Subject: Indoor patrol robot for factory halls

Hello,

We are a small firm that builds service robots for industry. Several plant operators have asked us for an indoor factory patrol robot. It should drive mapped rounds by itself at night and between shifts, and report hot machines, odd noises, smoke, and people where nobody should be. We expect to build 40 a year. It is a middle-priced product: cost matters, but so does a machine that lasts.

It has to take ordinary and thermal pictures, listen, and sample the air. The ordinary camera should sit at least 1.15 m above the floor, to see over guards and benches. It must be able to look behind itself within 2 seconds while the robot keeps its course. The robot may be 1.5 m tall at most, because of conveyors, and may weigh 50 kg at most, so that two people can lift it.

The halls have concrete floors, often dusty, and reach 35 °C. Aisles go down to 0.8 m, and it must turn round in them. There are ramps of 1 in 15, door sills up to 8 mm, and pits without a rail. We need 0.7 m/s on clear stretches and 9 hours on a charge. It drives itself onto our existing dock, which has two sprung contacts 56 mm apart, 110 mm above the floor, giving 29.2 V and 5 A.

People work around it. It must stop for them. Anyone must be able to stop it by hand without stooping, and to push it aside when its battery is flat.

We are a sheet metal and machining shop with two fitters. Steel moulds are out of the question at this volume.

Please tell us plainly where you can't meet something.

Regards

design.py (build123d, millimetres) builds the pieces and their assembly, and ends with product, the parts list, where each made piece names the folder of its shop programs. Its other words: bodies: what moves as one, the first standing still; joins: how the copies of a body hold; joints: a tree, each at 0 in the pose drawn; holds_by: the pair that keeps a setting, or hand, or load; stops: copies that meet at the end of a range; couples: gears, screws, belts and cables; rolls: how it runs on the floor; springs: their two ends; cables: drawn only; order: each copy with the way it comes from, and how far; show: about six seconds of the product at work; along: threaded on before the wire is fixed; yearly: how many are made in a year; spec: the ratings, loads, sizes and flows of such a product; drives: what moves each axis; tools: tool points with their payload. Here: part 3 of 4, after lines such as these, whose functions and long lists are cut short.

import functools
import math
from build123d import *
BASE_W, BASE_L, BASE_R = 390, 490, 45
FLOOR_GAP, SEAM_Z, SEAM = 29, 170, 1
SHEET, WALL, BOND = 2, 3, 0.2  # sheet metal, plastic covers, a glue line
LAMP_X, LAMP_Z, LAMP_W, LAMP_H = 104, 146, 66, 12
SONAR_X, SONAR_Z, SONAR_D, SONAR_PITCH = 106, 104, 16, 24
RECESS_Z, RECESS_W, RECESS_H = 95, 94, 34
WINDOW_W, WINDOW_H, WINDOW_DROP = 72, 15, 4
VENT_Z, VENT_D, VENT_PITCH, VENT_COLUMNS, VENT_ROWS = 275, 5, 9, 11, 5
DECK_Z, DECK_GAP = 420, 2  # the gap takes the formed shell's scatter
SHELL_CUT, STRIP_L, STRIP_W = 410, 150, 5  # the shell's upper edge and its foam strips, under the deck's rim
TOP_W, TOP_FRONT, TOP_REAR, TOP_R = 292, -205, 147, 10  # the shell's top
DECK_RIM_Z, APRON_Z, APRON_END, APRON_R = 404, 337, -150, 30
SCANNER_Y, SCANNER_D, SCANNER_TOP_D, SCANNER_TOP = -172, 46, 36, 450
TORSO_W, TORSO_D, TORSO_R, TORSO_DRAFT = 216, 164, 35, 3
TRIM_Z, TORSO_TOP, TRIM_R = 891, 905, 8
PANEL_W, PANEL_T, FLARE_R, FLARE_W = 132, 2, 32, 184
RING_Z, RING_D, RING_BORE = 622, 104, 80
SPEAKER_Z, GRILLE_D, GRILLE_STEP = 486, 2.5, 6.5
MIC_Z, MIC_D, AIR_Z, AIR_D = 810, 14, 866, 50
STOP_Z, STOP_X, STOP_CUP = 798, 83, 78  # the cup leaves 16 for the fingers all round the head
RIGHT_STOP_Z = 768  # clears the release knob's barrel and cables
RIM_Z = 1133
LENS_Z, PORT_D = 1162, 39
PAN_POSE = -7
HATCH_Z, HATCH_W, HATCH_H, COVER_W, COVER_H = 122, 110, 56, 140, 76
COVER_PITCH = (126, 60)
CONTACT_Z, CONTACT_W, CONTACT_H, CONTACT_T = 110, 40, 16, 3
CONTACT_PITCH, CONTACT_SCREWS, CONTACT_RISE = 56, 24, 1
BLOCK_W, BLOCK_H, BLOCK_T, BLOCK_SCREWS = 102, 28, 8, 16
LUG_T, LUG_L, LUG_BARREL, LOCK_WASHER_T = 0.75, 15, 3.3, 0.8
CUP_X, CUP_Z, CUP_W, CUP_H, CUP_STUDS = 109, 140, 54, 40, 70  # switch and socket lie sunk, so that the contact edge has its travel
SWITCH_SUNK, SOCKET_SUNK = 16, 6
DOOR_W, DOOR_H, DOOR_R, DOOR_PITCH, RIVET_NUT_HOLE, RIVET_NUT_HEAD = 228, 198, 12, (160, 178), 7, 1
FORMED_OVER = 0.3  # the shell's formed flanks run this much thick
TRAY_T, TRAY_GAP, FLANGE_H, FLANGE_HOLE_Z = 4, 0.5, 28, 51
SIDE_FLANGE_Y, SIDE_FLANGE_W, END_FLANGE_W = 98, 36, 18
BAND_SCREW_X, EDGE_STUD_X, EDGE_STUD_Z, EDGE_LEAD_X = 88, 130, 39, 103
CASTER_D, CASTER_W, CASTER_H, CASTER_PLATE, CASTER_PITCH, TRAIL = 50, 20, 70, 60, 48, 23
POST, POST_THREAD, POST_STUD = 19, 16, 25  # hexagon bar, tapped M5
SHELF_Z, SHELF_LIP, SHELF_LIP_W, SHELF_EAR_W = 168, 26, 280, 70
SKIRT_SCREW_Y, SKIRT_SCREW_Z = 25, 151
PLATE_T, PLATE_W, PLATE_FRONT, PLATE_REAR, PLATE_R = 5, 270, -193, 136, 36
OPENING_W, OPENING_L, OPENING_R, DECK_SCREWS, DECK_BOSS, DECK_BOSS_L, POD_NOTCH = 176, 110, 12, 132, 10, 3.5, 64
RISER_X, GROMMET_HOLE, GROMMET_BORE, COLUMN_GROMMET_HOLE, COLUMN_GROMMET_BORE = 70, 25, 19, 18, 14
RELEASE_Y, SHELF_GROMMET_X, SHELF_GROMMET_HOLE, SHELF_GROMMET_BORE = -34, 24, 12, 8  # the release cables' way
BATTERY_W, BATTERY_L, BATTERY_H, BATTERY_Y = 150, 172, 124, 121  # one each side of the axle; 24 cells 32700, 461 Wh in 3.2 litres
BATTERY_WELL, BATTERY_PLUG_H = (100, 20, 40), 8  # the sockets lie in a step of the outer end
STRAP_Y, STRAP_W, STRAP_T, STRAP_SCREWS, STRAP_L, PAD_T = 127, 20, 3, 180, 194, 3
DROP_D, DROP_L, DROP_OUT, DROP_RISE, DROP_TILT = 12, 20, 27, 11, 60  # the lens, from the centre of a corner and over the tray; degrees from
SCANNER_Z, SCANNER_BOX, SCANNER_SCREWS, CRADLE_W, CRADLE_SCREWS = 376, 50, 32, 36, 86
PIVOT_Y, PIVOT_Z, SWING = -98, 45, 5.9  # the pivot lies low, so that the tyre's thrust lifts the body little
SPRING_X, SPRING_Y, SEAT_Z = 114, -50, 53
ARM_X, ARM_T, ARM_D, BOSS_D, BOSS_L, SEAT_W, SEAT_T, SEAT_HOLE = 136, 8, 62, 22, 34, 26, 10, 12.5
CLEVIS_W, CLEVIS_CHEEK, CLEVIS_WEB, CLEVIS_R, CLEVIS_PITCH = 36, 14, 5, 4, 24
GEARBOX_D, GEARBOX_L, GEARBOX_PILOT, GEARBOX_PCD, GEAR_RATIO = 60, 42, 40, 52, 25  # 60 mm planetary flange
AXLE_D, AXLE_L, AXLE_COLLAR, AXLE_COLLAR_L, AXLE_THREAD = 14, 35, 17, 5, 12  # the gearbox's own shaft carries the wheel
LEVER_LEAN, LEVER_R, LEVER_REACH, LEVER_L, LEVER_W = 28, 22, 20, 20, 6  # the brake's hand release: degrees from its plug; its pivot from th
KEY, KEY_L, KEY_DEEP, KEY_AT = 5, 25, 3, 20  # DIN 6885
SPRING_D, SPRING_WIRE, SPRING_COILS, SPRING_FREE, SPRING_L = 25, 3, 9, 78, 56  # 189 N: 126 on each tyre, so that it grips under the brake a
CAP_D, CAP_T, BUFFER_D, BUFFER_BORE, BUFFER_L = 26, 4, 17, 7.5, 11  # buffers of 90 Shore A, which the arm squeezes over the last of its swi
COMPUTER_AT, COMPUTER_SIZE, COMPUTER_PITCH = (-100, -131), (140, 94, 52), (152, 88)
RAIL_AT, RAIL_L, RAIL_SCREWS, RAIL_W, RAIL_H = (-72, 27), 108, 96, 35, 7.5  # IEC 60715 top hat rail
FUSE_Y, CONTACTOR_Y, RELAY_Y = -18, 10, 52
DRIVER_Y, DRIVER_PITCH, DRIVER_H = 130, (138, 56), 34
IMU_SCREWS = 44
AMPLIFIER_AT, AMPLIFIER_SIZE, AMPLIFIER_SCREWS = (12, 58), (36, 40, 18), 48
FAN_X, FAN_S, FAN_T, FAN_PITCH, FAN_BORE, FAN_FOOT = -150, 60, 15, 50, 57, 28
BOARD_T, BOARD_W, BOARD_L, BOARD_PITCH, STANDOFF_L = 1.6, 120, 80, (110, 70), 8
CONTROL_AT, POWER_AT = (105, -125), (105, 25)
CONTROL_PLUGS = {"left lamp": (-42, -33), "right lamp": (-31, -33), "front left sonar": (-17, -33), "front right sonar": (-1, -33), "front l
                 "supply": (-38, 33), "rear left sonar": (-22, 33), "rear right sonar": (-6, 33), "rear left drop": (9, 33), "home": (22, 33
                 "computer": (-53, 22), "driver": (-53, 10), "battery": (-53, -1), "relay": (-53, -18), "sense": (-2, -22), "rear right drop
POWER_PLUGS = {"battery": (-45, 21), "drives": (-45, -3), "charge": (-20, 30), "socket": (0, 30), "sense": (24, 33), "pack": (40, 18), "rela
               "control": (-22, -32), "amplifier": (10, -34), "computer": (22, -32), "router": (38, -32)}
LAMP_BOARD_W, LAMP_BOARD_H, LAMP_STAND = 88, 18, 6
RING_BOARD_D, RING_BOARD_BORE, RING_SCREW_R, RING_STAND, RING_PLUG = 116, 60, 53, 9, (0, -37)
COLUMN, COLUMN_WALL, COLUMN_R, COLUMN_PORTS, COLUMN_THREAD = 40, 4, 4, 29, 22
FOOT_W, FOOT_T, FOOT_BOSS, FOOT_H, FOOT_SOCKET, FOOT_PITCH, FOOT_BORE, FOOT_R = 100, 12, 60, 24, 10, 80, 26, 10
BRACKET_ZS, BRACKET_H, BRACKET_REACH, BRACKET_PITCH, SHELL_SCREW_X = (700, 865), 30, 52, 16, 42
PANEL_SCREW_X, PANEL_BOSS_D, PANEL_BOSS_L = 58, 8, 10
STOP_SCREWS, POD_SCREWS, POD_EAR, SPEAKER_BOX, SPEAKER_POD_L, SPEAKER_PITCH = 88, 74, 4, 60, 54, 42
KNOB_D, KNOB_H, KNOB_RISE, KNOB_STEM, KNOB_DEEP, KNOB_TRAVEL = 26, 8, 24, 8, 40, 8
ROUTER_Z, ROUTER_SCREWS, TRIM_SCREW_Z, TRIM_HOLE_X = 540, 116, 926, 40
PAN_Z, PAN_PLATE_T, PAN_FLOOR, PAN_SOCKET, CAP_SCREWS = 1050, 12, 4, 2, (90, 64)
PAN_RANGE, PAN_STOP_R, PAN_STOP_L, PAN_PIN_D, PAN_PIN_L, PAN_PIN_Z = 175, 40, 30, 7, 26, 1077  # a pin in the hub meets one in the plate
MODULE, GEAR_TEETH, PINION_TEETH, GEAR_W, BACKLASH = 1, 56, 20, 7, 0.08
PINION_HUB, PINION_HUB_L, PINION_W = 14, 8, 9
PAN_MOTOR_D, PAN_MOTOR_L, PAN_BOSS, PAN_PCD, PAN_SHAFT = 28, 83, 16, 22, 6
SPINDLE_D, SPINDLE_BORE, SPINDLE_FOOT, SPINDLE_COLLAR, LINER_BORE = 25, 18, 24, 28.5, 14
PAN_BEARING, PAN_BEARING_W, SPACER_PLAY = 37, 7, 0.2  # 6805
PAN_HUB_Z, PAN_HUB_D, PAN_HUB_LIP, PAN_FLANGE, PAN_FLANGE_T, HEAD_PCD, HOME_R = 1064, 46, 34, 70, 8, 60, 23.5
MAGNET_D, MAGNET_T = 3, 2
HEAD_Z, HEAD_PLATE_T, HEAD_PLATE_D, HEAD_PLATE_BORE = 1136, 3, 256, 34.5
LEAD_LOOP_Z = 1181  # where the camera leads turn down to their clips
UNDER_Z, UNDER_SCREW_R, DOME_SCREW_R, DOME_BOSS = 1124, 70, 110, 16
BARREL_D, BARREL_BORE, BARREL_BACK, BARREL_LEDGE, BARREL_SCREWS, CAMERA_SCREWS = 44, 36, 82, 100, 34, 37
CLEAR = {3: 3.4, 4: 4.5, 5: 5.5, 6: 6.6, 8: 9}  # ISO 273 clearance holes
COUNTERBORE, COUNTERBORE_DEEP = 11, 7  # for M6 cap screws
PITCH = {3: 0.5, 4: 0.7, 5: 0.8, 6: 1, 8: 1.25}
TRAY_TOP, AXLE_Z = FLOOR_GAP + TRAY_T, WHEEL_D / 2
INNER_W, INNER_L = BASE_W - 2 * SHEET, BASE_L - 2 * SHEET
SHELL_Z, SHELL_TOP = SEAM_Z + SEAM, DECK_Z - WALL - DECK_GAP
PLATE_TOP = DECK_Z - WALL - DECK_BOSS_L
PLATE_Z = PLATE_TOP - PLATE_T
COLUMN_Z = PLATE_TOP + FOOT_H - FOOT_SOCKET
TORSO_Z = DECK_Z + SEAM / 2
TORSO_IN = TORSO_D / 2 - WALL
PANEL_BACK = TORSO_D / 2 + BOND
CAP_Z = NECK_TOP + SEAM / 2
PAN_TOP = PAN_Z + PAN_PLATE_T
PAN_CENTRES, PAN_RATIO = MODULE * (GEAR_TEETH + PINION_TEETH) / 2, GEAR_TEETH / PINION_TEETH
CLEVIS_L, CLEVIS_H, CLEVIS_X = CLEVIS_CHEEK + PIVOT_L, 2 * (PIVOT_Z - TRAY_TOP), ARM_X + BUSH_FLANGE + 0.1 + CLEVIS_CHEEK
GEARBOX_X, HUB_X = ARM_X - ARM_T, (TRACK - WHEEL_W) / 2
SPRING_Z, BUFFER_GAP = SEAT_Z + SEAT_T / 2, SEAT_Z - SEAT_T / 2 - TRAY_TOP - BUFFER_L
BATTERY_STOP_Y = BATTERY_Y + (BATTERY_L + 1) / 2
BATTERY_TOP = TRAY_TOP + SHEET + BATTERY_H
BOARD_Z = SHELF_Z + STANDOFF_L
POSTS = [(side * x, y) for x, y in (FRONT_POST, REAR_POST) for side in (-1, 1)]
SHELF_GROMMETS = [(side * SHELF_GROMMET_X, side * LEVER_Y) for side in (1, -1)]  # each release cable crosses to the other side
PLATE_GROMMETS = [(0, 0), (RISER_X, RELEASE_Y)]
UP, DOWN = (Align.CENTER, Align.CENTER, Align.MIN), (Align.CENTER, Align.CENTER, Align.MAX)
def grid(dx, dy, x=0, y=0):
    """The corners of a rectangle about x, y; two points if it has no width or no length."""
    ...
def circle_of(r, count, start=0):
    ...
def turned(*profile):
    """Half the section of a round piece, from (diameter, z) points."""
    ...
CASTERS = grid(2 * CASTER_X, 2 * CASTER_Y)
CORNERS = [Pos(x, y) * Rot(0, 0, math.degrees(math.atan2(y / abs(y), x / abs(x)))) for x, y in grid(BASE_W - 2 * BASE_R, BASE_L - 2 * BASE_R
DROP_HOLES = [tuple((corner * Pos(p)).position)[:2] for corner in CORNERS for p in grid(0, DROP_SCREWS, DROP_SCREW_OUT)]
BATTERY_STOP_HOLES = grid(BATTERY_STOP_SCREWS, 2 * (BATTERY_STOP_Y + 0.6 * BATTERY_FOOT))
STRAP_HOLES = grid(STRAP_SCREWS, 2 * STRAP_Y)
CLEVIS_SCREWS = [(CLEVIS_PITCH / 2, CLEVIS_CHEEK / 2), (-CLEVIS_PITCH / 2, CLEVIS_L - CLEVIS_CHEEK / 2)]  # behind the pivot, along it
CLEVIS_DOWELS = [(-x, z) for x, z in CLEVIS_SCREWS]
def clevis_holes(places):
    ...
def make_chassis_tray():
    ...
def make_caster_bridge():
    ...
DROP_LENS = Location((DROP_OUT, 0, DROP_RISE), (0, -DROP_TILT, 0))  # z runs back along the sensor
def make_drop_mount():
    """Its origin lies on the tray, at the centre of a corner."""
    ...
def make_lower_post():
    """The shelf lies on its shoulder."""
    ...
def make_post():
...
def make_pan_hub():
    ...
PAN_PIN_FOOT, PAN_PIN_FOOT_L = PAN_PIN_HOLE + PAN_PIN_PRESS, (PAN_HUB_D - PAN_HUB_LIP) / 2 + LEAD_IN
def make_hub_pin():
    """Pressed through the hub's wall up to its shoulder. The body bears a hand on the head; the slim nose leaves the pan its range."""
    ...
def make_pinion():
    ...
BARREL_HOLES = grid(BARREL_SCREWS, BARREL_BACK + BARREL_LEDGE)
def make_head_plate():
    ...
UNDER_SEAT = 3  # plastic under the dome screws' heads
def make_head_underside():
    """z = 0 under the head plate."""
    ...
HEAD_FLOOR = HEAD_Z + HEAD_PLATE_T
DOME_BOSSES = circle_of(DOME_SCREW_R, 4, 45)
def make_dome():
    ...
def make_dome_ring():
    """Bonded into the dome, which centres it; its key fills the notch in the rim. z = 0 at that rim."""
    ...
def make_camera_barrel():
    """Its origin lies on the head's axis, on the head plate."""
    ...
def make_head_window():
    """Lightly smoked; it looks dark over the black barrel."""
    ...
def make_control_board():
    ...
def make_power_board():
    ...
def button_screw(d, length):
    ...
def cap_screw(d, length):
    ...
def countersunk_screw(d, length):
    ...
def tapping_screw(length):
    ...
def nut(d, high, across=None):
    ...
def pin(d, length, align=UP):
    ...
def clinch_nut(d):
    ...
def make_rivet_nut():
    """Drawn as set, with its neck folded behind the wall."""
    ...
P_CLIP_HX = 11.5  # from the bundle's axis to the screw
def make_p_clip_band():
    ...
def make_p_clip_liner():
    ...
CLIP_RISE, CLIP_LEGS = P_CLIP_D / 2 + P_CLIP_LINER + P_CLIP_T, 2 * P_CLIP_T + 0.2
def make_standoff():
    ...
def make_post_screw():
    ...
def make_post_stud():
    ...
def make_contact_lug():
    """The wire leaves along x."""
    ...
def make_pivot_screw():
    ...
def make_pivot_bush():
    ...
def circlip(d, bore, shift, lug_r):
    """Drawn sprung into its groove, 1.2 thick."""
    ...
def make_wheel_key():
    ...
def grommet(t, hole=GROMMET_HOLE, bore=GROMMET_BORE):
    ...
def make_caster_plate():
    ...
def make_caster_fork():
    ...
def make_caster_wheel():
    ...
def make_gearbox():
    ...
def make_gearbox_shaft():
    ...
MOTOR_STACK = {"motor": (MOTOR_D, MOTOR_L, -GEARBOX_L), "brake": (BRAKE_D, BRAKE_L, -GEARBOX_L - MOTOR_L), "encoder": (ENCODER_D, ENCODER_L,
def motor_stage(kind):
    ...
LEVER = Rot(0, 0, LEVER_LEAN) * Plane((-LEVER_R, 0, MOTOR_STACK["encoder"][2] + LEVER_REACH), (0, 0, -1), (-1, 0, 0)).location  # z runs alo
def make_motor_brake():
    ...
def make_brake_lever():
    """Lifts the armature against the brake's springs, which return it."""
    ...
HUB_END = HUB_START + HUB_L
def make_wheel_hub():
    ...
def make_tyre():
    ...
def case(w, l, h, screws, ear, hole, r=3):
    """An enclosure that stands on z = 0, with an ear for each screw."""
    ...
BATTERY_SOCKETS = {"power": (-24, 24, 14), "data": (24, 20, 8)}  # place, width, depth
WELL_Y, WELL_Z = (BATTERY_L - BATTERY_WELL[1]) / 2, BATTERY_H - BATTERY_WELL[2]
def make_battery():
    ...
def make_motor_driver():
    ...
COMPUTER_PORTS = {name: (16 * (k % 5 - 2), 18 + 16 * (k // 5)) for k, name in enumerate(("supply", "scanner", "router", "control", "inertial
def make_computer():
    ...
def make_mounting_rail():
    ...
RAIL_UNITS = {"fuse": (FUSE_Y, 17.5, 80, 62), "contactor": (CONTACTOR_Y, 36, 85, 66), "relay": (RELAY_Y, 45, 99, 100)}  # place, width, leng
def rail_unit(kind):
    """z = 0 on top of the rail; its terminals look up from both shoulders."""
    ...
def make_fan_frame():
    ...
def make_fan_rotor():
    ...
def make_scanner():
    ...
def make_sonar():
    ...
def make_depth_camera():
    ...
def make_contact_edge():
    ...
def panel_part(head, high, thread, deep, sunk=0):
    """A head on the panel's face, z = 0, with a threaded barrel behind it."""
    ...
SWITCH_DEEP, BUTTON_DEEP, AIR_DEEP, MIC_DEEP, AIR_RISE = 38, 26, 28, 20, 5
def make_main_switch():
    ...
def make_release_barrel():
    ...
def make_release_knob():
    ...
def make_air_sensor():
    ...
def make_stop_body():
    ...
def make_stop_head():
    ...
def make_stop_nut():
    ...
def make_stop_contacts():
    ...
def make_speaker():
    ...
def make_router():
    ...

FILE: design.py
def make_pan_motor():
    with BuildPart() as motor:
        revolve(turned((0, -PAN_MOTOR_L), (PAN_MOTOR_D - 3, -PAN_MOTOR_L), (PAN_MOTOR_D - 3, -71), (PAN_MOTOR_D - 0.3, -71), (PAN_MOTOR_D - 0.3, -33), (PAN_MOTOR_D, -33), (PAN_MOTOR_D, 0), (PAN_BOSS, 0), (PAN_BOSS, 2), (0, 2)), Axis.Z)
        Hole(PAN_SHAFT / 2 + 0.05, 10)
        with PolarLocations(PAN_PCD / 2, 4, 45):
            Hole(1.5, 5)
    return motor.part


def make_pan_motor_shaft():
    with BuildPart() as shaft:
        with Locations((0, 0, -9.9)):
            Cylinder(PAN_SHAFT / 2 - 0.01, 29.9, align=UP)
        with Locations((PAN_SHAFT / 2, 0, 5)):
            Box(1, PAN_SHAFT, 15, align=UP, mode=Mode.SUBTRACT)
    return shaft.part


CAMERA_DEEP = 20


def camera_module(lens, long):
    with BuildPart() as camera:
        add(case(28, 28, CAMERA_DEEP, grid(CAMERA_SCREWS, 0), 2, CLEAR[3]))
        Cylinder(lens / 2, long, align=DOWN)
    return camera.part


# ================================================================ places
def at(x, y, z, way=(0, 0, 1), across=None):
    """A place whose z points along way."""
    return Location(Plane((x, y, z), across or ((0, 1, 0) if way[0] else (1, 0, 0)), way))


BELOW, FORWARD, BACK = (0, 0, -1), (0, -1, 0), (0, 1, 0)
SIDES = (-1, 1)
FRONT, REAR = Location(), Rot(0, 0, 180)
ENDS = (FRONT, REAR)
FLIP = Rot(0, 180, 0)
HEAD = Rot(0, 0, PAN_POSE)
PINION = Pos(PAN_CENTRES, 0, PAN_Z) * Rot(0, 0, 180 / PINION_TEETH - PAN_POSE * PAN_RATIO)
CASTER_SCREWS = [p for x, y in CASTERS for p in grid(CASTER_PITCH, CASTER_PITCH, x, y)]
RODS = grid(2 * SPRING_X, 0, 0, SPRING_Y)
DROP_MOUNTS = [Pos(0, 0, TRAY_TOP) * corner for corner in CORNERS]
STRIP_Z = DECK_RIM_Z + STRIP_W / 2
STRIP_FACES = [*[flank(side, (TOP_FRONT + TOP_REAR) / 2, STRIP_Z) for side in SIDES], *[end_face(end, STRIP_Z) for end in SIDES]]
PACKS = [end * Pos(0, BATTERY_Y, TRAY_TOP + SHEET) for end in ENDS]  # rear, front
MOTORS = [at(side * GEARBOX_X, 0, AXLE_Z, (side, 0, 0), BELOW) for side in SIDES]  # plugs up
LEVERS = [place * LEVER for place in MOTORS]
TERMINALS = [at(x, BASE_L / 2 + CONTACT_RISE, CONTACT_Z, FORWARD, (0, 0, 1)) for x, _ in CONTACT_HOLES[::-1]]
LUGS = [TERMINALS[k] * Pos(0, 0, SLEEVE_END) for k in (0, 3)]  # on each contact's outer screw
LOCK_WASHERS = [place * Pos(0, 0, SLEEVE_END + LUG_T * (k in (0, 3))) for k, place in enumerate(TERMINALS)]
GRIP_POD = REAR * at(0, -COLUMN / 2, STOP_Z, FORWARD)
RELEASE, RESET = [GRIP_POD * Pos(x, y, GRIP_FLOOR) for x, y in GRIP_HOLES]
STOP_PODS = [at(side * COLUMN / 2, 0, z, (side, 0, 0), (0, 0, 1)) for side, z in ((-1, STOP_Z), (1, RIGHT_STOP_Z))]
STOPS = [place * Pos(0, 0, STOP_FLOOR) for place in STOP_PODS]
SPEAKER_POD = at(0, -COLUMN / 2, SPEAKER_Z, FORWARD)
ROUTER = REAR * at(0, -COLUMN / 2, ROUTER_Z, FORWARD)
RING = at(0, -TORSO_IN, RING_Z, FORWARD)
FAN = at(FAN_X, 0, VENT_Z, (1, 0, 0))
CAMERAS = [HEAD * end * at(0, -BARREL_BACK, LENS_Z, BACK) for end in ENDS]
PAN_BEARING_ZS = (PAN_HUB_Z, HEAD_Z - PAN_BEARING_W)
PINION_Z = PAN_FLOOR + 1
DOOR = Pos(0, 0, SHELL_Z) * DOOR_FACE.offset(FORMED_OVER).location
HEAD_SCREWS = circle_of(HEAD_PCD / 2, 4, 45)
CLIP_AT = (HEAD_SCREWS[3][0] + P_CLIP_HX, HEAD_SCREWS[3][1])
CLIPS = [HEAD * end * Pos(*CLIP_AT, HEAD_FLOOR) * Rot(0, 0, 180) for end in ENDS]


def axle(side, x):
    """On a wheel's axis, looking out."""
    return at(side * x, 0, AXLE_Z, (side, 0, 0))


def pivot(side, x):
    """On an arm's pivot, looking in."""
    return at(side * x, PIVOT_Y, PIVOT_Z, (-side, 0, 0))


def wall(x, z, out=0):
    """On the front skirt's inner face, looking out."""
    return at(x, -INNER_L / 2 - out, z, FORWARD)


if __name__ == "__main__":
    bridge, post, clevis, drop_mount, shell_foot, shell_strip = make_caster_bridge(), make_post(), make_clevis(), make_drop_mount(), make_shell_foot(), make_shell_strip()
    hub, tyre, rod, spring, spring_cap, buffer = make_wheel_hub(), make_tyre(), make_guide_rod(), make_spring(), make_spring_cap(), make_buffer()
    band, contact, lens, lamp_board, bracket, barrel = make_band(), make_charging_contact(), make_lamp_lens(), make_lamp_board(), make_torso_bracket(), make_camera_barrel()
    caster_plate, caster_fork, caster_wheel, gearbox, gearbox_shaft = make_caster_plate(), make_caster_fork(), make_caster_wheel(), make_gearbox(), make_gearbox_shaft()
    motor, brake, encoder = motor_stage("motor"), make_motor_brake(), motor_stage("encoder")
    battery, battery_tray, battery_pad, battery_strap, battery_stop = make_battery(), make_battery_tray(), make_battery_pad(), make_battery_strap(), make_battery_stop()
    brake_lever, lower_post, contact_sleeve, contact_lug, lock_washer = make_brake_lever(), make_lower_post(), make_contact_sleeve(), make_contact_lug(), tube(6.2, 3.1, LOCK_WASHER_T)
    bush, pivot_screw, key, post_screw, standoff, rivet_nut = make_pivot_bush(), make_pivot_screw(), make_wheel_key(), make_post_screw(), make_standoff(), make_rivet_nut()
    sonar, edge, end_washer = make_sonar(), make_contact_edge(), tube(22, CLEAR[5], 2.5)
    pan_inner, pan_outer = tube(28.8, SPINDLE_D, PAN_BEARING_W), tube(PAN_BEARING, 29.4, PAN_BEARING_W)
    clip_band, clip_liner, post_stud = make_p_clip_band(), make_p_clip_liner(), make_post_stud()
    stop_pod, stop_body, stop_head, stop_nut, stop_contacts = make_stop_pod(), make_stop_body(), make_stop_head(), make_stop_nut(), make_stop_contacts()
    assembly = Compound(children=[
        Pos(0, 0, FLOOR_GAP) * make_chassis_tray(),  # Chassis tray-1
        *[Pos(x, y, TRAY_TOP) * bridge for x, y in CASTERS],  # Caster bridge
        *[Pos(x, y, CASTER_H) * Rot(0, 0, -90) * caster_plate for x, y in CASTERS],  # Caster plate
        *[Pos(x, y, CASTER_H) * Rot(0, 0, -90) * caster_fork for x, y in CASTERS],  # Caster fork
        *[Pos(x, y, CASTER_H) * Rot(0, 0, -90) * caster_wheel for x, y in CASTERS],  # Caster wheel
        *[at(x, y, CASTER_H - 2, BELOW) * button_screw(6, 16) for x, y in CASTER_SCREWS],  # Caster screw
        *[Pos(x, y, CASTER_H + TRAY_T) * nut(6, 7) for x, y in CASTER_SCREWS],  # Caster nut
        *[pivot(s, CLEVIS_X) * clevis for s in SIDES],  # Clevis
        *[Pos(x, y, FLOOR_GAP) * pin(4, 12) for x, y in clevis_holes(CLEVIS_DOWELS)],  # Clevis dowel
        *[at(x, y, FLOOR_GAP, BELOW) * button_screw(6, 16) for x, y in clevis_holes(CLEVIS_SCREWS)],  # Clevis screw
        *[pivot(s, CLEVIS_X - CLEVIS_CHEEK) * pivot_screw for s in SIDES],  # Pivot screw
        axle(-1, ARM_X) * Rot(180, 0, 0) * make_swing_arm(),  # Swing arm-1
        axle(1, ARM_X) * Rot(180, 0, 0) * make_right_swing_arm(),  # Right swing arm-1
        *[p * bush for s in SIDES for p in (pivot(s, ARM_X - BOSS_L), pivot(s, ARM_X) * FLIP)],  # Pivot bush
        *[axle(s, GEARBOX_X) * gearbox for s in SIDES],  # Gearbox
        *[place * motor for place in MOTORS],  # Drive motor
        *[place * brake for place in MOTORS],  # Motor brake
        *[place * brake_lever for place in LEVERS],  # Brake lever
        *[place * encoder for place in MOTORS],  # Motor encoder
        *[axle(s, GEARBOX_X) * gearbox_shaft for s in SIDES],  # Gearbox shaft
        *[axle(s, ARM_X) * Pos(p) * cap_screw(5, 16) for s in SIDES for p in circle_of(GEARBOX_PCD / 2, 4, 45)],  # Gearbox screw
        *[axle(s, GEARBOX_X + KEY_AT) * at(AXLE_D / 2 - KEY_DEEP, 0, 0, (1, 0, 0), (0, 0, 1)) * key for s in SIDES],  # Wheel key
        *[axle(s, HUB_X) * hub for s in SIDES],  # Wheel hub
        *[axle(s, HUB_X) * tyre for s in SIDES],  # Tyre
        *[axle(s, HUB_X + HUB_END) * end_washer for s in SIDES],  # End washer
        *[axle(s, HUB_X + HUB_END + 2.5) * button_screw(5, 12) for s in SIDES],  # Wheel screw
        *[Pos(x, y, TRAY_TOP) * rod for x, y in RODS],  # Guide rod
        *[at(x, y, FLOOR_GAP, BELOW) * button_screw(5, 12) for x, y in RODS],  # Rod screw
        *[Pos(x, y, z) * buffer for z in (TRAY_TOP, SPRING_Z + BUFFER_GAP) for x, y in RODS],  # Buffer
        *[Pos(x, y, SPRING_Z) * spring for x, y in RODS],  # Spring
        *[Pos(x, y, SPRING_Z + SPRING_L) * spring_cap for x, y in RODS],  # Spring cap
        *[Pos(x, y, SPRING_Z + SPRING_L + CAP_T) * nut(8, 9.2) for x, y in RODS],  # Preload nut
        *[place * drop_mount for place in DROP_MOUNTS],  # Drop mount
        *[place * DROP_LENS * pin(DROP_D, DROP_L) for place in DROP_MOUNTS],  # Drop sensor
        *[Pos(x, y, TRAY_TOP + WALL) * button_screw(3, 6) for x, y in DROP_HOLES],  # Drop sensor screw
        *[end * Pos(0, BATTERY_Y, TRAY_TOP) * battery_tray for end in ENDS],  # Battery tray
        *[place * battery for place in PACKS],  # Battery
        *[end * Pos(0, STRAP_Y, BATTERY_TOP) * battery_pad for end in ENDS],  # Battery pad
        *[end * Pos(0, STRAP_Y, TRAY_TOP + SHEET) * battery_strap for end in ENDS],  # Battery strap
        *[Pos(x, y, TRAY_TOP + SHEET + STRAP_T) * button_screw(4, 10) for x, y in STRAP_HOLES],  # Strap screw
        *[end * Pos(0, BATTERY_STOP_Y, TRAY_TOP) * battery_stop for end in ENDS],  # Battery stop
        *[Pos(x, y, TRAY_TOP + SHEET) * button_screw(4, 6) for x, y in BATTERY_STOP_HOLES],  # Battery stop screw
        *[Pos(x, y, TRAY_TOP) * lower_post for x, y in POSTS],  # Lower post
        *[at(x, y, FLOOR_GAP, BELOW) * post_screw for x, y in POSTS],  # Post screw
        *[Pos(x, y, SHELF_Z + POST_STUD / 2) * post_stud for x, y in POSTS],  # Post stud
        *[Pos(x, y, SHELF_Z) * post for x, y in POSTS],  # Post
        Pos(0, 0, SHELF_Z) * make_shelf(),  # Shelf-1
        *[Pos(x, y, SHELF_Z - SHEET) * FLIP * clinch_nut(4) for x, y in SHELF_M4],  # Shelf nut

        *[at(x, y, SKIRT_SCREW_Z, (-x, 0, 0)) * clinch_nut(4) for x, y in grid(INNER_W - 2 * SHEET, 2 * SKIRT_SCREW_Y)],  # Skirt nut
        *[Pos(x, y, SHELF_Z - SHEET) * FLIP * clinch_nut(3) for x, y in grid(0, IMU_SCREWS)],  # Inertial unit nut
        *[Pos(x, y, SHELF_Z - SHEET) * FLIP * clinch_nut(3) for x, y in AMPLIFIER_HOLES],  # Amplifier nut
        *[place.offset(-WALL - SHEET).location * FLIP * clinch_nut(4) for place in SHELL_FIXINGS],  # Shell nut
        *[Pos(x, y, SHELF_Z) * grommet(SHEET, SHELF_GROMMET_HOLE, SHELF_GROMMET_BORE) for x, y in SHELF_GROMMETS],  # Shelf grommet
        Pos(0, DRIVER_Y, SHELF_Z) * make_motor_driver(),  # Motor driver-1
        *[Pos(x, y, SHELF_Z + 3) * button_screw(4, 8) for x, y in DRIVER_HOLES],  # Driver screw
        Pos(*COMPUTER_AT, SHELF_Z) * make_computer(),  # Computer-1
        *[Pos(x, y, SHELF_Z + 3) * button_screw(4, 8) for x, y in grid(*COMPUTER_PITCH, *COMPUTER_AT)],  # Computer screw
        Pos(*RAIL_AT, SHELF_Z) * make_mounting_rail(),  # Mounting rail-1
        *[Pos(x, y, SHELF_Z + 1) * button_screw(4, 6) for x, y in grid(0, RAIL_SCREWS, *RAIL_AT)],  # Rail screw
        Pos(RAIL_AT[0], FUSE_Y, SHELF_Z + RAIL_H) * rail_unit("fuse"),  # Fuse holder-1
        Pos(RAIL_AT[0], CONTACTOR_Y, SHELF_Z + RAIL_H) * rail_unit("contactor"),  # Contactor-1
        Pos(RAIL_AT[0], RELAY_Y, SHELF_Z + RAIL_H) * rail_unit("relay"),  # Safety relay-1
        Pos(0, 0, SHELF_Z) * case(30, 34, 14, grid(0, IMU_SCREWS), 3, CLEAR[3]),  # Inertial unit-1
        *[Pos(x, y, SHELF_Z + 3) * button_screw(3, 8) for x, y in grid(0, IMU_SCREWS)],  # Inertial unit screw
        Pos(*AMPLIFIER_AT, SHELF_Z) * case(*AMPLIFIER_SIZE, grid(AMPLIFIER_SCREWS, 0), 3, CLEAR[3]),  # Amplifier-1
        *[Pos(x, y, SHELF_Z + 3) * button_screw(3, 8) for x, y in AMPLIFIER_HOLES],  # Amplifier screw
        *[Pos(x, y, SHELF_Z - SHEET) * standoff for x, y in STANDOFFS],  # Standoff
        Pos(*CONTROL_AT, BOARD_Z) * make_control_board(),  # Control board-1
        Pos(*POWER_AT, BOARD_Z) * make_power_board(),  # Power board-1
        *[Pos(x, y, BOARD_Z + BOARD_T) * button_screw(3, 6) for x, y in STANDOFFS],  # Board screw
        Pos(FAN_X, 0, SHELF_Z) * make_fan_bracket(),  # Fan bracket-1
        *[Pos(x, y, SHELF_Z + SHEET) * button_screw(4, 6) for x, y in FAN_FOOT_SCREWS],  # Fan bracket screw
        *[FAN * Pos(x, y, -SHEET) * FLIP * clinch_nut(4) for x, y in grid(FAN_PITCH, FAN_PITCH)],  # Fan nut
        FAN * make_fan_frame(),  # Fan frame-1
        FAN * make_fan_rotor(),  # Fan rotor-1
        *[FAN * Pos(x, y, FAN_T) * button_screw(4, 20) for x, y in grid(FAN_PITCH, FAN_PITCH)],  # Fan screw
        Pos(0, 0, PLATE_Z) * make_upper_plate(),  # Upper plate-1
        *[Pos(x, y, PLATE_TOP) * countersunk_screw(5, 16) for x, y in POSTS],  # Plate screw
        Pos(RISER_X, 0, PLATE_TOP) * grommet(PLATE_T),  # Riser grommet-1
        *[Pos(x, y, PLATE_TOP) * grommet(PLATE_T, COLUMN_GROMMET_HOLE, COLUMN_GROMMET_BORE) for x, y in PLATE_GROMMETS],  # Column grommet
        Pos(0, SCANNER_Y, PLATE_Z) * make_scanner_cradle(),  # Scanner cradle-1
        *[at(x, y, PLATE_Z - SHEET, BELOW) * button_screw(4, 6) for x, y in grid(CRADLE_SCREWS, 0, 0, SCANNER_Y)],  # Cradle screw
        Pos(0, SCANNER_Y, SCANNER_Z) * make_scanner(),  # Laser scanner-1
        *[at(x, y, SCANNER_Z - SHEET, BELOW) * button_screw(3, 6) for x, y in grid(SCANNER_SCREWS, 0, 0, SCANNER_Y)],  # Scanner screw
        Pos(0, 0, PLATE_TOP) * make_column_foot(),  # Column foot-1
        *[at(x, y, PLATE_Z, BELOW) * cap_screw(8, 16) for x, y in grid(FOOT_PITCH, FOOT_PITCH)],  # Foot screw
        *[Pos(x, y, PLATE_TOP - 4) * pin(4, 12) for x, y in FOOT_DOWELS],  # Foot dowel
        Pos(0, 0, COLUMN_Z) * make_column(),  # Column-1
        *[at(x, y, PLATE_TOP + COUNTERBORE_DEEP, BELOW) * cap_screw(6, 25) for x, y in grid(COLUMN_PORTS, COLUMN_PORTS)],  # Column screw
        *[end * Pos(0, 0, FLOOR_GAP) * band for end in ENDS],  # Band
        *[end * wall(*p, SHEET) * button_screw(4, 8) for end in ENDS for p in BAND_HOLES],  # Band screw
        *[end * wall(0, EDGE_STUD_Z, SHEET) * edge for end in ENDS],  # Contact edge
        *[end * wall(*p) * FLIP * nut(4, 3.2) for end in ENDS for p in grid(2 * EDGE_STUD_X, 0, 0, EDGE_STUD_Z)],  # Edge nut
        FRONT * Pos(0, 0, FLOOR_GAP) * make_front_skirt(),  # Front skirt-1
        REAR * Pos(0, 0, FLOOR_GAP) * make_rear_skirt(),  # Rear skirt-1
        *[at(s * BASE_W / 2, e * y, z, (s, 0, 0)) * button_screw(4, 8) for s in SIDES for e in SIDES for y, z in ((SKIRT_SCREW_Y, SKIRT_SCREW_Z), (SIDE_FLANGE_Y, FLANGE_HOLE_Z))],  # Skirt screw
        *[end * wall(*p, SHEET) * FLIP * pin(3, 10) for end in ENDS for p in SONAR_STUD_HOLES],  # Sonar stud
        *[end * wall(s * SONAR_X, SONAR_Z) * FLIP * sonar for end in ENDS for s in SIDES],  # Sonar
        *[end * wall(*p, -3) * FLIP * nut(3, 2.4) for end in ENDS for p in SONAR_STUD_HOLES],  # Sonar nut
        *[wall(*p, SHEET) * FLIP * pin(3, 15) for p in LAMP_STUD_HOLES],  # Lamp stud
        *[wall(s * LAMP_X, LAMP_Z) * lens for s in SIDES],  # Lamp lens
        *[wall(s * LAMP_X, LAMP_Z, -LAMP_STAND - BOARD_T) * lamp_board for s in SIDES],  # Lamp board
        *[wall(*p, -LAMP_STAND - BOARD_T) * FLIP * nut(3, 2.4) for p in LAMP_STUD_HOLES],  # Lamp nut
        *[wall(*p, SHEET) * FLIP * pin(3, 10) for p in BEZEL_STUD_HOLES],  # Bezel stud
        wall(0, RECESS_Z) * make_camera_bezel(),  # Camera bezel-1
        *[wall(*p, -WALL) * FLIP * nut(3, 2.4) for p in BEZEL_STUD_HOLES],  # Bezel nut
        wall(0, RECESS_Z - WINDOW_DROP, -4 - SHEET) * make_sensor_window(),  # Sensor window-1
        wall(0, RECESS_Z - WINDOW_DROP, -BEZEL_BACK) * make_depth_camera(),  # Depth camera-1
        *[at(x, y, RECESS_Z - RECESS_H / 2 - WALL, BELOW) * button_screw(3, 8) for x, y in grid(DEPTH_SCREWS, 0, 0, BEZEL_BACK + (DEPTH_CAMERA - INNER_L) / 2)],  # Depth camera screw
        *[REAR * wall(*p) * FLIP * clinch_nut(4) for p in grid(*COVER_PITCH, 0, HATCH_Z)],  # Cover nut
        REAR * wall(0, HATCH_Z, SHEET) * make_service_cover(),  # Service cover-1
        *[REAR * wall(*p, 2 * SHEET) * button_screw(4, 8) for p in grid(*COVER_PITCH, 0, HATCH_Z)],  # Cover screw
        REAR * wall(0, CONTACT_Z, SHEET) * make_contact_block(),  # Contact block-1
        *[REAR * wall(*p, 2 * SHEET) * tapping_screw(9.5) for p in grid(0, BLOCK_SCREWS, 0, CONTACT_Z)],  # Block screw
        *[REAR * wall(x, CONTACT_Z, SHEET + CONTACT_RISE + CONTACT_T) * contact for x, _ in grid(CONTACT_PITCH, 0)],  # Charging contact
        *[REAR * wall(x, CONTACT_Z, SHEET + CONTACT_RISE + CONTACT_T) * countersunk_screw(3, 20) for x, _ in CONTACT_HOLES],  # Contact screw
        *[place * contact_sleeve for place in TERMINALS],  # Contact sleeve
        *[place * contact_lug for place in LUGS],  # Contact lug
        *[place * lock_washer for place in LOCK_WASHERS],  # Contact washer
        *[place * Pos(0, 0, LOCK_WASHER_T) * nut(3, 2.4) for place in LOCK_WASHERS],  # Contact nut
        *[REAR * wall(*p, SHEET) * FLIP * pin(3, 10) for p in CUP_STUD_HOLES],  # Cup stud
        REAR * wall(CUP_X, CUP_Z) * make_switch_cup(),  # Switch cup-1
        REAR * wall(-CUP_X, CUP_Z) * make_socket_cup(),  # Socket cup-1
        *[REAR * wall(*p, -WALL) * FLIP * nut(3, 2.4) for p in CUP_STUD_HOLES],  # Cup nut
        REAR * wall(CUP_X, CUP_Z, SHEET - SWITCH_SUNK) * make_main_switch(),  # Main switch-1
        REAR * wall(CUP_X, CUP_Z, SHEET - SWITCH_SUNK - WALL) * FLIP * nut(22, 4, 27),  # Main switch nut-1
        REAR * wall(-CUP_X, CUP_Z, SHEET - SOCKET_SUNK) * panel_part(19, 6, 16, BUTTON_DEEP, 13),  # Charge socket-1
        REAR * wall(-CUP_X, CUP_Z, SHEET - SOCKET_SUNK - WALL) * FLIP * nut(16, 3, 19),  # Charge socket nut-1
        *[Pos(x, y, SEAM_Z) * shell_foot for x, y in PEGS],  # Shell foot
        Pos(0, 0, SHELL_Z) * make_base_shell(),  # Base shell-1
        *[place.offset(FORMED_OVER).location * button_screw(4, 10) for place in SHELL_FIXINGS],  # Shell screw
        *[place.location * shell_strip for place in STRIP_FACES],  # Shell strip
        *[DOOR * Pos(x, y) * rivet_nut for x, y in grid(*DOOR_PITCH)],  # Door nut
        DOOR * Pos(0, 0, RIVET_NUT_HEAD) * make_access_door(),  # Access door-1
        *[DOOR * Pos(x, y, RIVET_NUT_HEAD + SHEET) * button_screw(5, 16) for x, y in grid(*DOOR_PITCH)],  # Door screw
        Pos(0, 0, SHELL_Z) * make_deck(),  # Deck-1
        *[Pos(x, y, DECK_Z) * button_screw(4, 12) for x, y in grid(DECK_SCREWS, DECK_SCREWS)],  # Deck screw
        *[Pos(0, 0, z) * side * bracket for side in (Location(), FLIP) for z in BRACKET_ZS],  # Torso bracket
        *[at(x, TORSO_IN - SHEET, z, FORWARD) * clinch_nut(3) for x in (SHELL_SCREW_X, -SHELL_SCREW_X) for z in BRACKET_ZS],  # Bracket nut
        *[end * at(COLUMN / 2 + SHEET, 0, z, (1, 0, 0)) * button_screw(4, 6) for end in ENDS for z in BRACKET_SCREW_ZS],  # Bracket screw
        *[place * stop_pod for place in STOP_PODS],  # Stop pod
        *[place * Pos(x, y, POD_EAR) * button_screw(4, 8) for place in STOP_PODS for x, y in grid(STOP_SCREWS, 0)],  # Stop pod screw
        *[place * stop_body for place in STOPS],  # Stop button body
        *[place * stop_head for place in STOPS],  # Stop button head
        *[place * Pos(0, 0, 2 - WALL) * stop_nut for place in STOPS],  # Stop button nut
        *[place * stop_contacts for place in STOPS],  # Stop button contacts
        GRIP_POD * make_grip_pod(),  # Grip pod-1
        *[GRIP_POD * Pos(x, y, POD_EAR) * button_screw(4, 8) for x, y in grid(0, STOP_SCREWS)],  # Grip pod screw
        RELEASE * make_release_barrel(),  # Release barrel-1
        RELEASE * make_release_knob(),  # Release knob-1
        RELEASE * Pos(0, 0, -WALL) * FLIP * nut(16, 3, 19),  # Release barrel nut-1
        RESET * panel_part(18, 2, 16, BUTTON_DEEP, 12),  # Reset button-1
        RESET * Pos(0, 0, -WALL) * FLIP * nut(16, 3, 19),  # Reset button nut-1
        SPEAKER_POD * make_speaker_pod(),  # Speaker pod-1
        *[SPEAKER_POD * Pos(x, y, POD_EAR) * button_screw(4, 8) for x, y in grid(0, POD_SCREWS)],  # Speaker pod screw
        SPEAKER_POD * Pos(0, 0, SPEAKER_POD_L) * make_speaker(),  # Speaker-1
        *[SPEAKER_POD * Pos(x, y, SPEAKER_POD_L + 1.5) * tapping_screw(9.5) for x, y in grid(SPEAKER_PITCH, SPEAKER_PITCH)],  # Speaker screw
        ROUTER * make_router(),  # Radio router-1
        *[ROUTER * Pos(x, y, POD_EAR) * button_screw(4, 8) for x, y in grid(0, ROUTER_SCREWS)],  # Router screw
        FRONT * Pos(0, 0, TORSO_Z) * make_torso_front(),  # Torso front-1
        REAR * Pos(0, 0, TORSO_Z) * make_torso_rear(),  # Torso rear-1
        *[at(x, TORSO_D / 2, z, BACK) * countersunk_screw(3, 8) for x, z in SHELL_SCREWS],  # Torso screw
        RING * make_light_ring(),  # Light ring-1
        RING * Pos(0, 0, RING_FRONT - 1 - WALL) * make_centre_disc(),  # Centre disc-1
        RING * Pos(0, 0, -RING_STAND - BOARD_T) * make_ring_board(),  # Ring board-1
        *[RING * Pos(x, y, -RING_STAND - BOARD_T) * FLIP * tapping_screw(9.5) for x, y in circle_of(RING_SCREW_R, 3, 90)],  # Ring screw
        Pos(0, 0, RING_Z) * make_front_panel(),  # Front panel-1
        *[at(x, PANEL_BOSS_L + SHEET - PANEL_BACK, z, BACK) * tapping_screw(9.5) for x, z in PANEL_SCREWS],  # Panel screw
        at(0, -PANEL_BACK - PANEL_T, AIR_Z, FORWARD) * make_air_sensor(),  # Air sensor-1
        at(0, -PANEL_BACK, AIR_Z, BACK) * nut(20, 4, 24),  # Air sensor nut-1
        at(0, -PANEL_BACK - PANEL_T, MIC_Z, FORWARD) * panel_part(MIC_D, 1.5, 12, MIC_DEEP, 7),  # Microphone-1
        at(0, -PANEL_BACK, MIC_Z, BACK) * nut(12, 3, 15),  # Microphone nut-1
        Pos(0, 0, TRIM_Z) * make_torso_trim(),  # Torso trim-1
        *[end * at(0, -COLUMN / 2 - 4, TRIM_SCREW_Z, FORWARD) * button_screw(4, 8) for end in ENDS],  # Trim screw
        Pos(0, 0, TORSO_TOP) * make_neck_sleeve(),  # Neck sleeve-1
        Pos(0, 0, PAN_Z) * make_pan_plate(),  # Pan plate-1
        *[Pos(x, y, PAN_TOP - COUNTERBORE_DEEP) * cap_screw(6, 20) for x, y in grid(COLUMN_PORTS, COLUMN_PORTS)],  # Pan plate screw
        Pos(0, 0, PAN_TOP) * make_pan_spindle(),  # Pan spindle-1
        Pos(-PAN_STOP_R, 0, PAN_Z) * pin(4, PAN_STOP_L),  # Pan stop-1
        Pos(PAN_CENTRES, 0, PAN_Z) * make_pan_motor(),  # Pan motor-1
        PINION * make_pan_motor_shaft(),  # Pan motor shaft-1
        *[Pos(x, y, PAN_Z + PAN_FLOOR) * cap_screw(3, 8) for x, y in PAN_MOTOR_SCREWS],  # Pan motor screw
        PINION * Pos(0, 0, PINION_Z) * make_pinion(),  # Pinion-1
        PINION * at(PAN_SHAFT / 2 + 3.5, 0, PINION_Z + PINION_HUB_L / 2, (1, 0, 0)) * pin(3, 4, DOWN),  # Pinion set screw-1
        Pos(-HOME_R, 0, PAN_HUB_Z - 1) * pin(4, 26, DOWN),  # Home sensor-1
        HEAD * Pos(0, 0, PAN_HUB_Z) * make_pan_hub(),  # Pan hub-1
        HEAD * Pos(-HOME_R, 0, PAN_HUB_Z) * pin(MAGNET_D, MAGNET_T),  # Home magnet-1
        HEAD * at(PAN_HUB_D / 2 - PAN_PIN_FOOT_L, 0, PAN_PIN_Z, (1, 0, 0)) * make_hub_pin(),  # Hub pin-1
        *[HEAD * Pos(x, y, HEAD_FLOOR) * FLIP * pin(4, 10) for x, y in HEAD_DOWELS],  # Head dowel
        *[Pos(0, 0, z) * pan_inner for z in PAN_BEARING_ZS],  # Pan bearing inner
        *[Pos(0, 0, z) * pan_outer for z in PAN_BEARING_ZS],  # Pan bearing outer
        Pos(0, 0, PAN_HUB_Z + PAN_BEARING_W) * make_pan_spacer(),  # Pan spacer-1
        Pos(0, 0, HEAD_Z + 0.05) * circlip(28.7, SPINDLE_GROOVE, 0.6, 13.4),  # Spindle circlip-1
        Pos(0, 0, PAN_TOP + SPINDLE_TOP) * make_spindle_liner(),  # Spindle liner-1
        Pos(0, 0, CAP_Z) * make_neck_cap(),  # Neck cap-1
        *[Pos(x, y, PAN_TOP + CAP_SEAT) * cap_screw(4, 16) for x, y in grid(*CAP_SCREWS)],  # Cap screw
        HEAD * Pos(0, 0, HEAD_Z) * make_head_plate(),  # Head plate-1
        *[place * clip_band for place in CLIPS],  # Clip band
        *[place * clip_liner for place in CLIPS],  # Clip liner
        *[HEAD * Pos(x, y, HEAD_FLOOR + CLIP_LEGS * (k % 2)) * button_screw(5, 12) for k, (x, y) in enumerate(HEAD_SCREWS)],  # Head screw
        *[HEAD * end * Pos(0, 0, HEAD_FLOOR) * barrel for end in ENDS],  # Camera barrel
        *[HEAD * at(x, y, HEAD_Z, BELOW) * tapping_screw(9.5) for x, y in BARREL_HOLES],  # Barrel screw
        CAMERAS[0] * camera_module(14, 15),  # Head camera-1
        CAMERAS[1] * camera_module(16, 11),  # Thermal camera-1
        *[place * Pos(x, y, 2) * tapping_screw(9.5) for place in CAMERAS for x, y in grid(CAMERA_SCREWS, 0)],  # Camera screw
        HEAD * at(0, -BARREL_LEDGE, LENS_Z, FORWARD) * make_head_window(),  # Head window-1
        HEAD * at(0, BARREL_LEDGE, LENS_Z, BACK) * pin(35, 2),  # Thermal window-1
        HEAD * Pos(0, 0, HEAD_Z) * make_head_underside(),  # Head underside-1
        *[HEAD * Pos(x, y, HEAD_FLOOR) * tapping_screw(9.5) for x, y in circle_of(UNDER_SCREW_R, 4, 45)],  # Underside screw
        HEAD * Pos(0, 0, RIM_Z) * make_dome(),  # Dome-1
        HEAD * Pos(0, 0, RIM_Z) * make_dome_ring(),  # Dome ring-1
        *[HEAD * at(x, y, HEAD_Z - UNDER_SEAT, BELOW) * tapping_screw(16) for x, y in DOME_BOSSES],  # Dome screw
    ])


# ================================================================ product
WHITE, RED, BLACK, POWDER = "white paint", "#7f1b2b paint", "black plastic", "dark grey paint"
STEEL, DC01, ALLOY, SHEET_ALLOY, PROFILE = "mild steel S235", "steel DC01", "aluminium 6061-T6", "aluminium 5052-H32", "aluminium 6063-T6"
GEAR_MOTOR = f"brushless motor 24 V 60 W 3000 rpm with Hall sensors, encoder, spring-applied brake 0.15 N m 24 V 6 W with hand release lever and 60 mm planetary gearbox {GEAR_RATIO}:1, 4 N m, keyed shaft 14, 400 N radial"
DRIVE_WHEEL = "drive wheel 150 x 40, polyurethane on cast iron, bore 14 H7 with keyway DIN 6885, 250 kg"
PAN_MOTOR = "planetary gear motor 28 mm, 12 V, 60 rpm, 0.6 N m, encoder"
CASTER = "swivel castor, top plate 60 x 60, 50 x 20 rubber, 40 kg"
STOP_BUTTON = "emergency stop button 22 mm, 40 mm head, twist release, 2 NC"
RELEASE_UNIT = f"pull knob M16 with two Bowden cables, {KNOB_TRAVEL} mm stroke, a detent at each end and a contact that opens when it is pulled"
CLIP = "P-clip 5 mm, band 12 wide, rubber-lined steel, M5"
FAN_UNIT = "axial fan 60 x 60 x 15, 12 V, 28 m3/h"


def copies(name, last, first=1):
    return [f"{name}-{k}" for k in range(first, last + 1)]


def each(*names, k=1):
    return [f"{name}-{k}" for name in names]


def made(name, material, finish, **more):
    return {name: {"folder": name.lower().replace(" ", "_"), "material": material, "finish": finish, **more}}


def standard(kind, *names, **more):
    return {name: {"bought": kind, **more} for name in names}


def unit(name, kind, material, finish, grams, *threads, **more):
    return {name: {"bought": kind, "material": material, "finish": finish, "grams": grams, **({"threads": list(threads)} if threads else {}), **more}}


def thread(d, start, end, male=False, pitch=None):
    return {"male": male, "d": d, "pitch": pitch or PITCH[d], "from": list(start), "to": list(end)}


def panel_unit(name, kind, finish, grams, d, nut_high, nut_grams, material="pa6"):
    return unit(name, kind, material, finish, grams, thread(d, (0, 0, 0), (0, 0, -12), True, 1)) | unit(name + " nut", kind, "brass", "nickel", nut_grams, thread(d, (0, 0, 0), (0, 0, nut_high), False, 1))


def put(what, way=(0, 0, 1), travel=40):
    return {"put": [what] if isinstance(what, str) else what, "from": list(way), "travel": travel}


def way_of(place):
    return tuple(Plane(place).z_dir)


def lead(what, *path):
    return {"put": [what], "path": [list(move) for move in path]}


def group(name, first, *steps):
    return {"group": name, "steps": [{"put": [first] if isinstance(first, str) else first}, *steps]}


def cable(d, *points, finish="black rubber", bend=3.5):
    """Straight runs between corners that are bent to so many diameters. A point's fourth item names its body."""
    spots, bodies = [Vector(*p[:3]) for p in points], [p[3] if len(p) > 3 else "base" for p in points]
    ways = [(b - a).normalized() for a, b in zip(spots, spots[1:])]
    through = [(bodies[0], spots[0], ways[0])]
    for body, spot, a, b in zip(bodies[1:], spots[1:], ways, ways[1:]):
        back = bend * d * math.tan(math.radians(a.get_angle(b)) / 2)
        through += [(body, spot - a * back, a), (body, spot + b * back, b)]
    through.append((bodies[-1], spots[-1], ways[-1]))
    return {"d": d, "finish": finish, "through": [[body, [round(v, 2) for v in spot], [round(v, 3) for v in way]] for body, spot, way in through]}


def over(start, level, *rest):
    """Up from the last of start to a level, across by way of the (x, y) points, and down to the points after them."""
    across, end = [p for p in rest if len(p) == 2], [p for p in rest if len(p) > 2]
    return [*start, *[(x, y, level) for x, y, *_ in (start[-1], *across, end[0])], *end]


def rise(start, level):
    return [*start, (*start[-1][:2], level)]


def control(name):
    return (CONTROL_AT[0] + CONTROL_PLUGS[name][0], CONTROL_AT[1] + CONTROL_PLUGS[name][1], BOARD_Z + BOARD_T)


def power(name):
    return (POWER_AT[0] + POWER_PLUGS[name][0], POWER_AT[1] + POWER_PLUGS[name][1], BOARD_Z + BOARD_T)


def pole(plug, side):
    """One of the two poles of an XT60 plug."""
    return (plug[0] + side * 3.6, *plug[1:])


def computer(name):
    y, z = COMPUTER_PORTS[name]
    x = COMPUTER_AT[0] + COMPUTER_SIZE[0] / 2 + 4
    return [(x, COMPUTER_AT[1] + y, SHELF_Z + z), (x + 44 - 0.75 * z, COMPUTER_AT[1] + y, SHELF_Z + z)]


def terminal(kind, x, y=0):
    place, _, _, high = RAIL_UNITS[kind]
    return (RAIL_AT[0] + x, place + y, SHELF_Z + RAIL_H + high - 18)


def driver(x, y):
    return (x, DRIVER_Y + y, SHELF_Z + DRIVER_H)


def pack(k, socket):
    """On the rear battery, 0, or the front one, 1."""
    return tuple((PACKS[k] * Pos(BATTERY_SOCKETS[socket][0], WELL_Y, WELL_Z + BATTERY_PLUG_H)).position)


def amplifier(x, y):
    return (AMPLIFIER_AT[0] + x, AMPLIFIER_AT[1] + y, SHELF_Z + AMPLIFIER_SIZE[2])


def motor_lead(kind, hand, side, level, out, back):
    """From a plug on the gear motor, in a loop that lets the arm swing, out and back along the rear battery."""
    d, length, start = MOTOR_STACK[kind]
    x = side * (GEARBOX_X + start - length / 2)
    return [(x, 0, AXLE_Z + d / 2 + 4, f"{hand} arm"), (x, 0, level, f"{hand} arm"), (side * out, 0, level), (side * out, back, level)]


def from_knob(x, y, z):
    """From the release knob's barrel down through the upper plate, so far off the middle of that way."""
    knob = RELEASE.position
    return [(knob.X + x, RELEASE_Y + y, knob.Z + z), (knob.X + x, RELEASE_Y + y, 680), (RISER_X + x, RELEASE_Y + y, 560), (RISER_X + x, RELEASE_Y + y, 385)]


def release_cable(hand, k, side):
    """From the knob's stem through the shelf to a brake's lever; it slides in the grommets as the arm swings."""
    stem, tip = (RELEASE * Pos(-2.1 * side, 0, -KNOB_DEEP)).position, (LEVERS[k - 1] * Pos(1, 0, LEVER_L)).position
    return [(*stem, "release knob"), *from_knob(2.1 * side, 0, 0), (*SHELF_GROMMETS[k - 1], 250), (*SHELF_GROMMETS[k - 1], tip.Z, f"{hand} arm"), (*tip, f"{hand} brake lever")]


def contact_lead(k):
    """From a lug up between the rear battery and the skirt's lip."""
    x, y, z = (LUGS[k] * Pos(LUG_L - 6, 0, LUG_BARREL / 2)).position
    return [(x, y, z), (x, y, z + 24), (x, 214, z + 42)]

def drop_lead(k):
    """From a drop sensor up past its caster's bridge, and in from the corner."""
    start = [tuple((DROP_MOUNTS[k] * DROP_LENS * Pos(DROP_D / 2 + out, 0, DROP_L - 3)).position) for out in (0, 14)]
    x, y, _ = start[1]
    return [*rise(start, 120), (math.copysign(135, x), math.copysign(198, y), 120)]


def edge_lead(end):
    """From a contact edge up between the battery's lane and a caster."""
    return [*inward(-end * EDGE_LEAD_X, end * BASE_L / 2, EDGE_STUD_Z, 224), (-end * 85, end * 210, CASTER_H)]


def inward(x, y, z, reach=190):
    """From a part on an end wall, in to where cables rise."""
    return [(x, y, z), (x, math.copysign(reach, y), z)]


def riser(k):
    """One of the ten lanes through the grommet in the upper plate."""
    x, y = (circle_of(6.5, 9) + [(0, 0)])[k]
    return (RISER_X + x, y, PLATE_TOP)


def up_riser(k, z, *rest):
    return [(*riser(k)[:2], z), *rest]


def head_lead(k):
    """From the foot of the column up through the spindle and a clip to a camera; it twists along the whole column."""
    (x, y), low, side = CLIP_AT, HEAD_FLOOR + CLIP_RISE, CAMERA_DEEP / 2 - BARREL_BACK
    path = [(0, -4, LEAD_LOOP_Z), (x, y + 40, LEAD_LOOP_Z), (x, y + 40, low), (x, y - 20, low), (x + 10, side, LENS_Z), (14, side, LENS_Z)]
    return [(*(HEAD * ENDS[k] * Pos(p)).position, "head") for p in path]


def wheel_body(k):
    return each("Gearbox shaft", "Wheel key", "Wheel hub", "Tyre", "End washer", "Wheel screw", k=k)


def arm_body(k):
    return [ARMS[k], *each("Gearbox", "Drive motor", "Motor brake", "Motor encoder", k=k), *copies("Pivot bush", 2 * k, 2 * k - 1), *copies("Gearbox screw", 4 * k, 4 * k - 3)]


def drive_steps(k, side):
    out, back, a, b = (side, 0, 0), (-side, 0, 0), 2 * k - 1, 2 * k
    return [
        group(f"clevis {k}", f"Clevis-{k}", put(copies("Clevis dowel", b, a), BELOW)),
        group(f"drive {k}", ARMS[k], put(f"Pivot bush-{a}", back), put(f"Pivot bush-{b}", out), put(f"@clevis {k}", FORWARD), put(f"Pivot screw-{k}", back, 70),
              put(each("Gearbox", "Drive motor", "Motor brake", "Brake lever", "Motor encoder", "Gearbox shaft", k=k), back, 70), put(copies("Gearbox screw", 4 * k, 4 * k - 3), out), put(f"Wheel key-{k}", BACK, 10),
              put(each("Wheel hub", "Tyre", k=k), out), put(f"End washer-{k}", out), put(f"Wheel screw-{k}", out)),
        put(f"@drive {k}", travel=130), put(copies("Clevis screw", b, a), BELOW)]


def battery_steps(k, out):
    return [put(f"Battery tray-{k}", travel=130), put(f"Battery-{k}", out, 220), group(f"strap {k}", f"Battery strap-{k}", put(f"Battery pad-{k}", BELOW, 150)), put(f"@strap {k}", travel=150),
            lead(f"Battery stop-{k}", (0, 0, 3), [40 * v for v in out])]


def band_steps(k, out):
    back, a, b = [-v for v in out], 2 * k - 1, 2 * k
    return [group(f"band {k}", f"Band-{k}", put(f"Contact edge-{k}", out), put(copies("Edge nut", b, a), back, 10)), put(f"@band {k}", out, 70), put(copies("Band screw", b, a), out)]


def barrel_steps(k, camera, window):
    out = tuple((HEAD * ENDS[k - 1] * Pos(FORWARD)).position)
    back = [-v for v in out]
    return group(f"eye {k}", f"Camera barrel-{k}", put(window, out), put(camera, back), put(copies("Camera screw", 2 * k, 2 * k - 1), back))


HANDS = (("left", 1, -1), ("right", 2, 1))  # as seen from the front
ARMS = {1: "Swing arm-1", 2: "Right swing arm-1"}
WALL_Y = INNER_L / 2
SWITCH_END, SOCKET_END = BASE_L / 2 - SWITCH_SUNK - SWITCH_DEEP, BASE_L / 2 - SOCKET_SUNK - BUTTON_DEEP
LEVER_SWING = math.degrees(KNOB_TRAVEL / LEVER_L)
RESET_END = (RESET * Pos(0, -8, 3 - BUTTON_DEEP)).position
LEFT, RIGHT = (-1, 0, 0), (1, 0, 0)
SHELF_NUTS = copies("Shelf nut", len(SHELF_M4)) + copies("Inertial unit nut", 2) + copies("Amplifier nut", 2) + copies("Standoff", 8)
DOOR_WAY = tuple(DOOR_FACE.z_dir)
SET_SCREW_WAY = tuple((PINION * Pos(1, 0, 0)).position - PINION.position)

product = {
    "name": "Factory patrol robot",
    "yearly": 40,
    "pieces": {
        **made("Chassis tray", STEEL, POWDER), **made("Caster bridge", STEEL, POWDER), **made("Post", ALLOY, "aluminium"), **made("Shelf", DC01, "zinc steel"),
        **made("Upper plate", SHEET_ALLOY, "aluminium"), **made("Scanner cradle", DC01, "zinc steel"), **made("Fan bracket", DC01, "zinc steel"),
        **made("Battery tray", DC01, "zinc steel"), **made("Battery strap", DC01, "zinc steel"), **made("Battery pad", "foam", "black foam"),
        **made("Battery stop", DC01, "zinc steel"), **made("Drop mount", "PA12", BLACK), **made("Clevis", ALLOY, "aluminium"), **made("Swing arm", ALLOY, "aluminium"), **made("Right swing arm", ALLOY, "aluminium"),
        **made("Guide rod", "stainless steel 303", "stainless steel"), **made("Spring", "spring steel", "blackened steel"), **made("Spring cap", "acetal (POM)", "white plastic"), **made("Buffer", "rubber PU", "black rubber"),
        **made("Front skirt", SHEET_ALLOY, WHITE), **made("Rear skirt", SHEET_ALLOY, WHITE), **made("Band", SHEET_ALLOY, RED), **made("Service cover", SHEET_ALLOY, WHITE), **made("Access door", SHEET_ALLOY, WHITE),
        **made("Contact block", "PA12", BLACK), **made("Charging contact", "brass C260", "nickel"), **made("Lamp lens", "acrylic", "#d8fff4 plastic"), **made("Lamp board", "FR4", "white plastic"),
        **made("Camera bezel", "PA12", WHITE), **made("Sensor window", "acrylic", BLACK), **made("Base shell", "ABS", WHITE), **made("Deck", "PA12", RED),
        **made("Switch cup", "PA12", BLACK), **made("Socket cup", "PA12", BLACK), **made("Shell foot", "PA12", "white plastic"), **made("Shell strip", "foam", "black foam"),
        **made("Column foot", ALLOY, "aluminium"), **made("Column", PROFILE, "aluminium"), **made("Torso bracket", DC01, "zinc steel"),
        **made("Torso front", "ABS", WHITE), **made("Torso rear", "ABS", WHITE), **made("Front panel", "PA12", RED), **made("Torso trim", "PA12", RED),
        **made("Light ring", "resin", "#8cf5a5 plastic"), **made("Centre disc", "acrylic", "#7f1b2b plastic"), **made("Ring board", "FR4", "white plastic"),
        **made("Stop pod", "PA12", "white plastic"), **made("Speaker pod", "PA12", BLACK), **made("Neck sleeve", PROFILE, WHITE), **made("Neck cap", "PA12", WHITE),
        **made("Pan plate", ALLOY, "aluminium"), **made("Pan spindle", "stainless steel 303", "stainless steel"), **made("Pan spacer", ALLOY, "aluminium"),
        **made("Spindle liner", "acetal (POM)", "white plastic"), **made("Pan hub", ALLOY, "dark grey aluminium"), **made("Pinion", "brass C360", "brass"), **made("Head plate", SHEET_ALLOY, "aluminium"),
        **made("Head underside", "PA12", "#a9adb0 paint"), **made("Dome", "ABS", WHITE), **made("Dome ring", "PA12", "white plastic"), **made("Camera barrel", "PA12", BLACK),
        **made("Head window", "acrylic", "#20262b plastic"), **made("Control board", "FR4", "green plastic"), **made("Power board", "FR4", "green plastic"),
        **made("Lower post", ALLOY, "aluminium"), **made("Contact sleeve", "brass C360", "nickel"), **made("Grip pod", "PA12", "white plastic"), **made("Hub pin", "alloy steel 42CrMo4", "bright steel"),
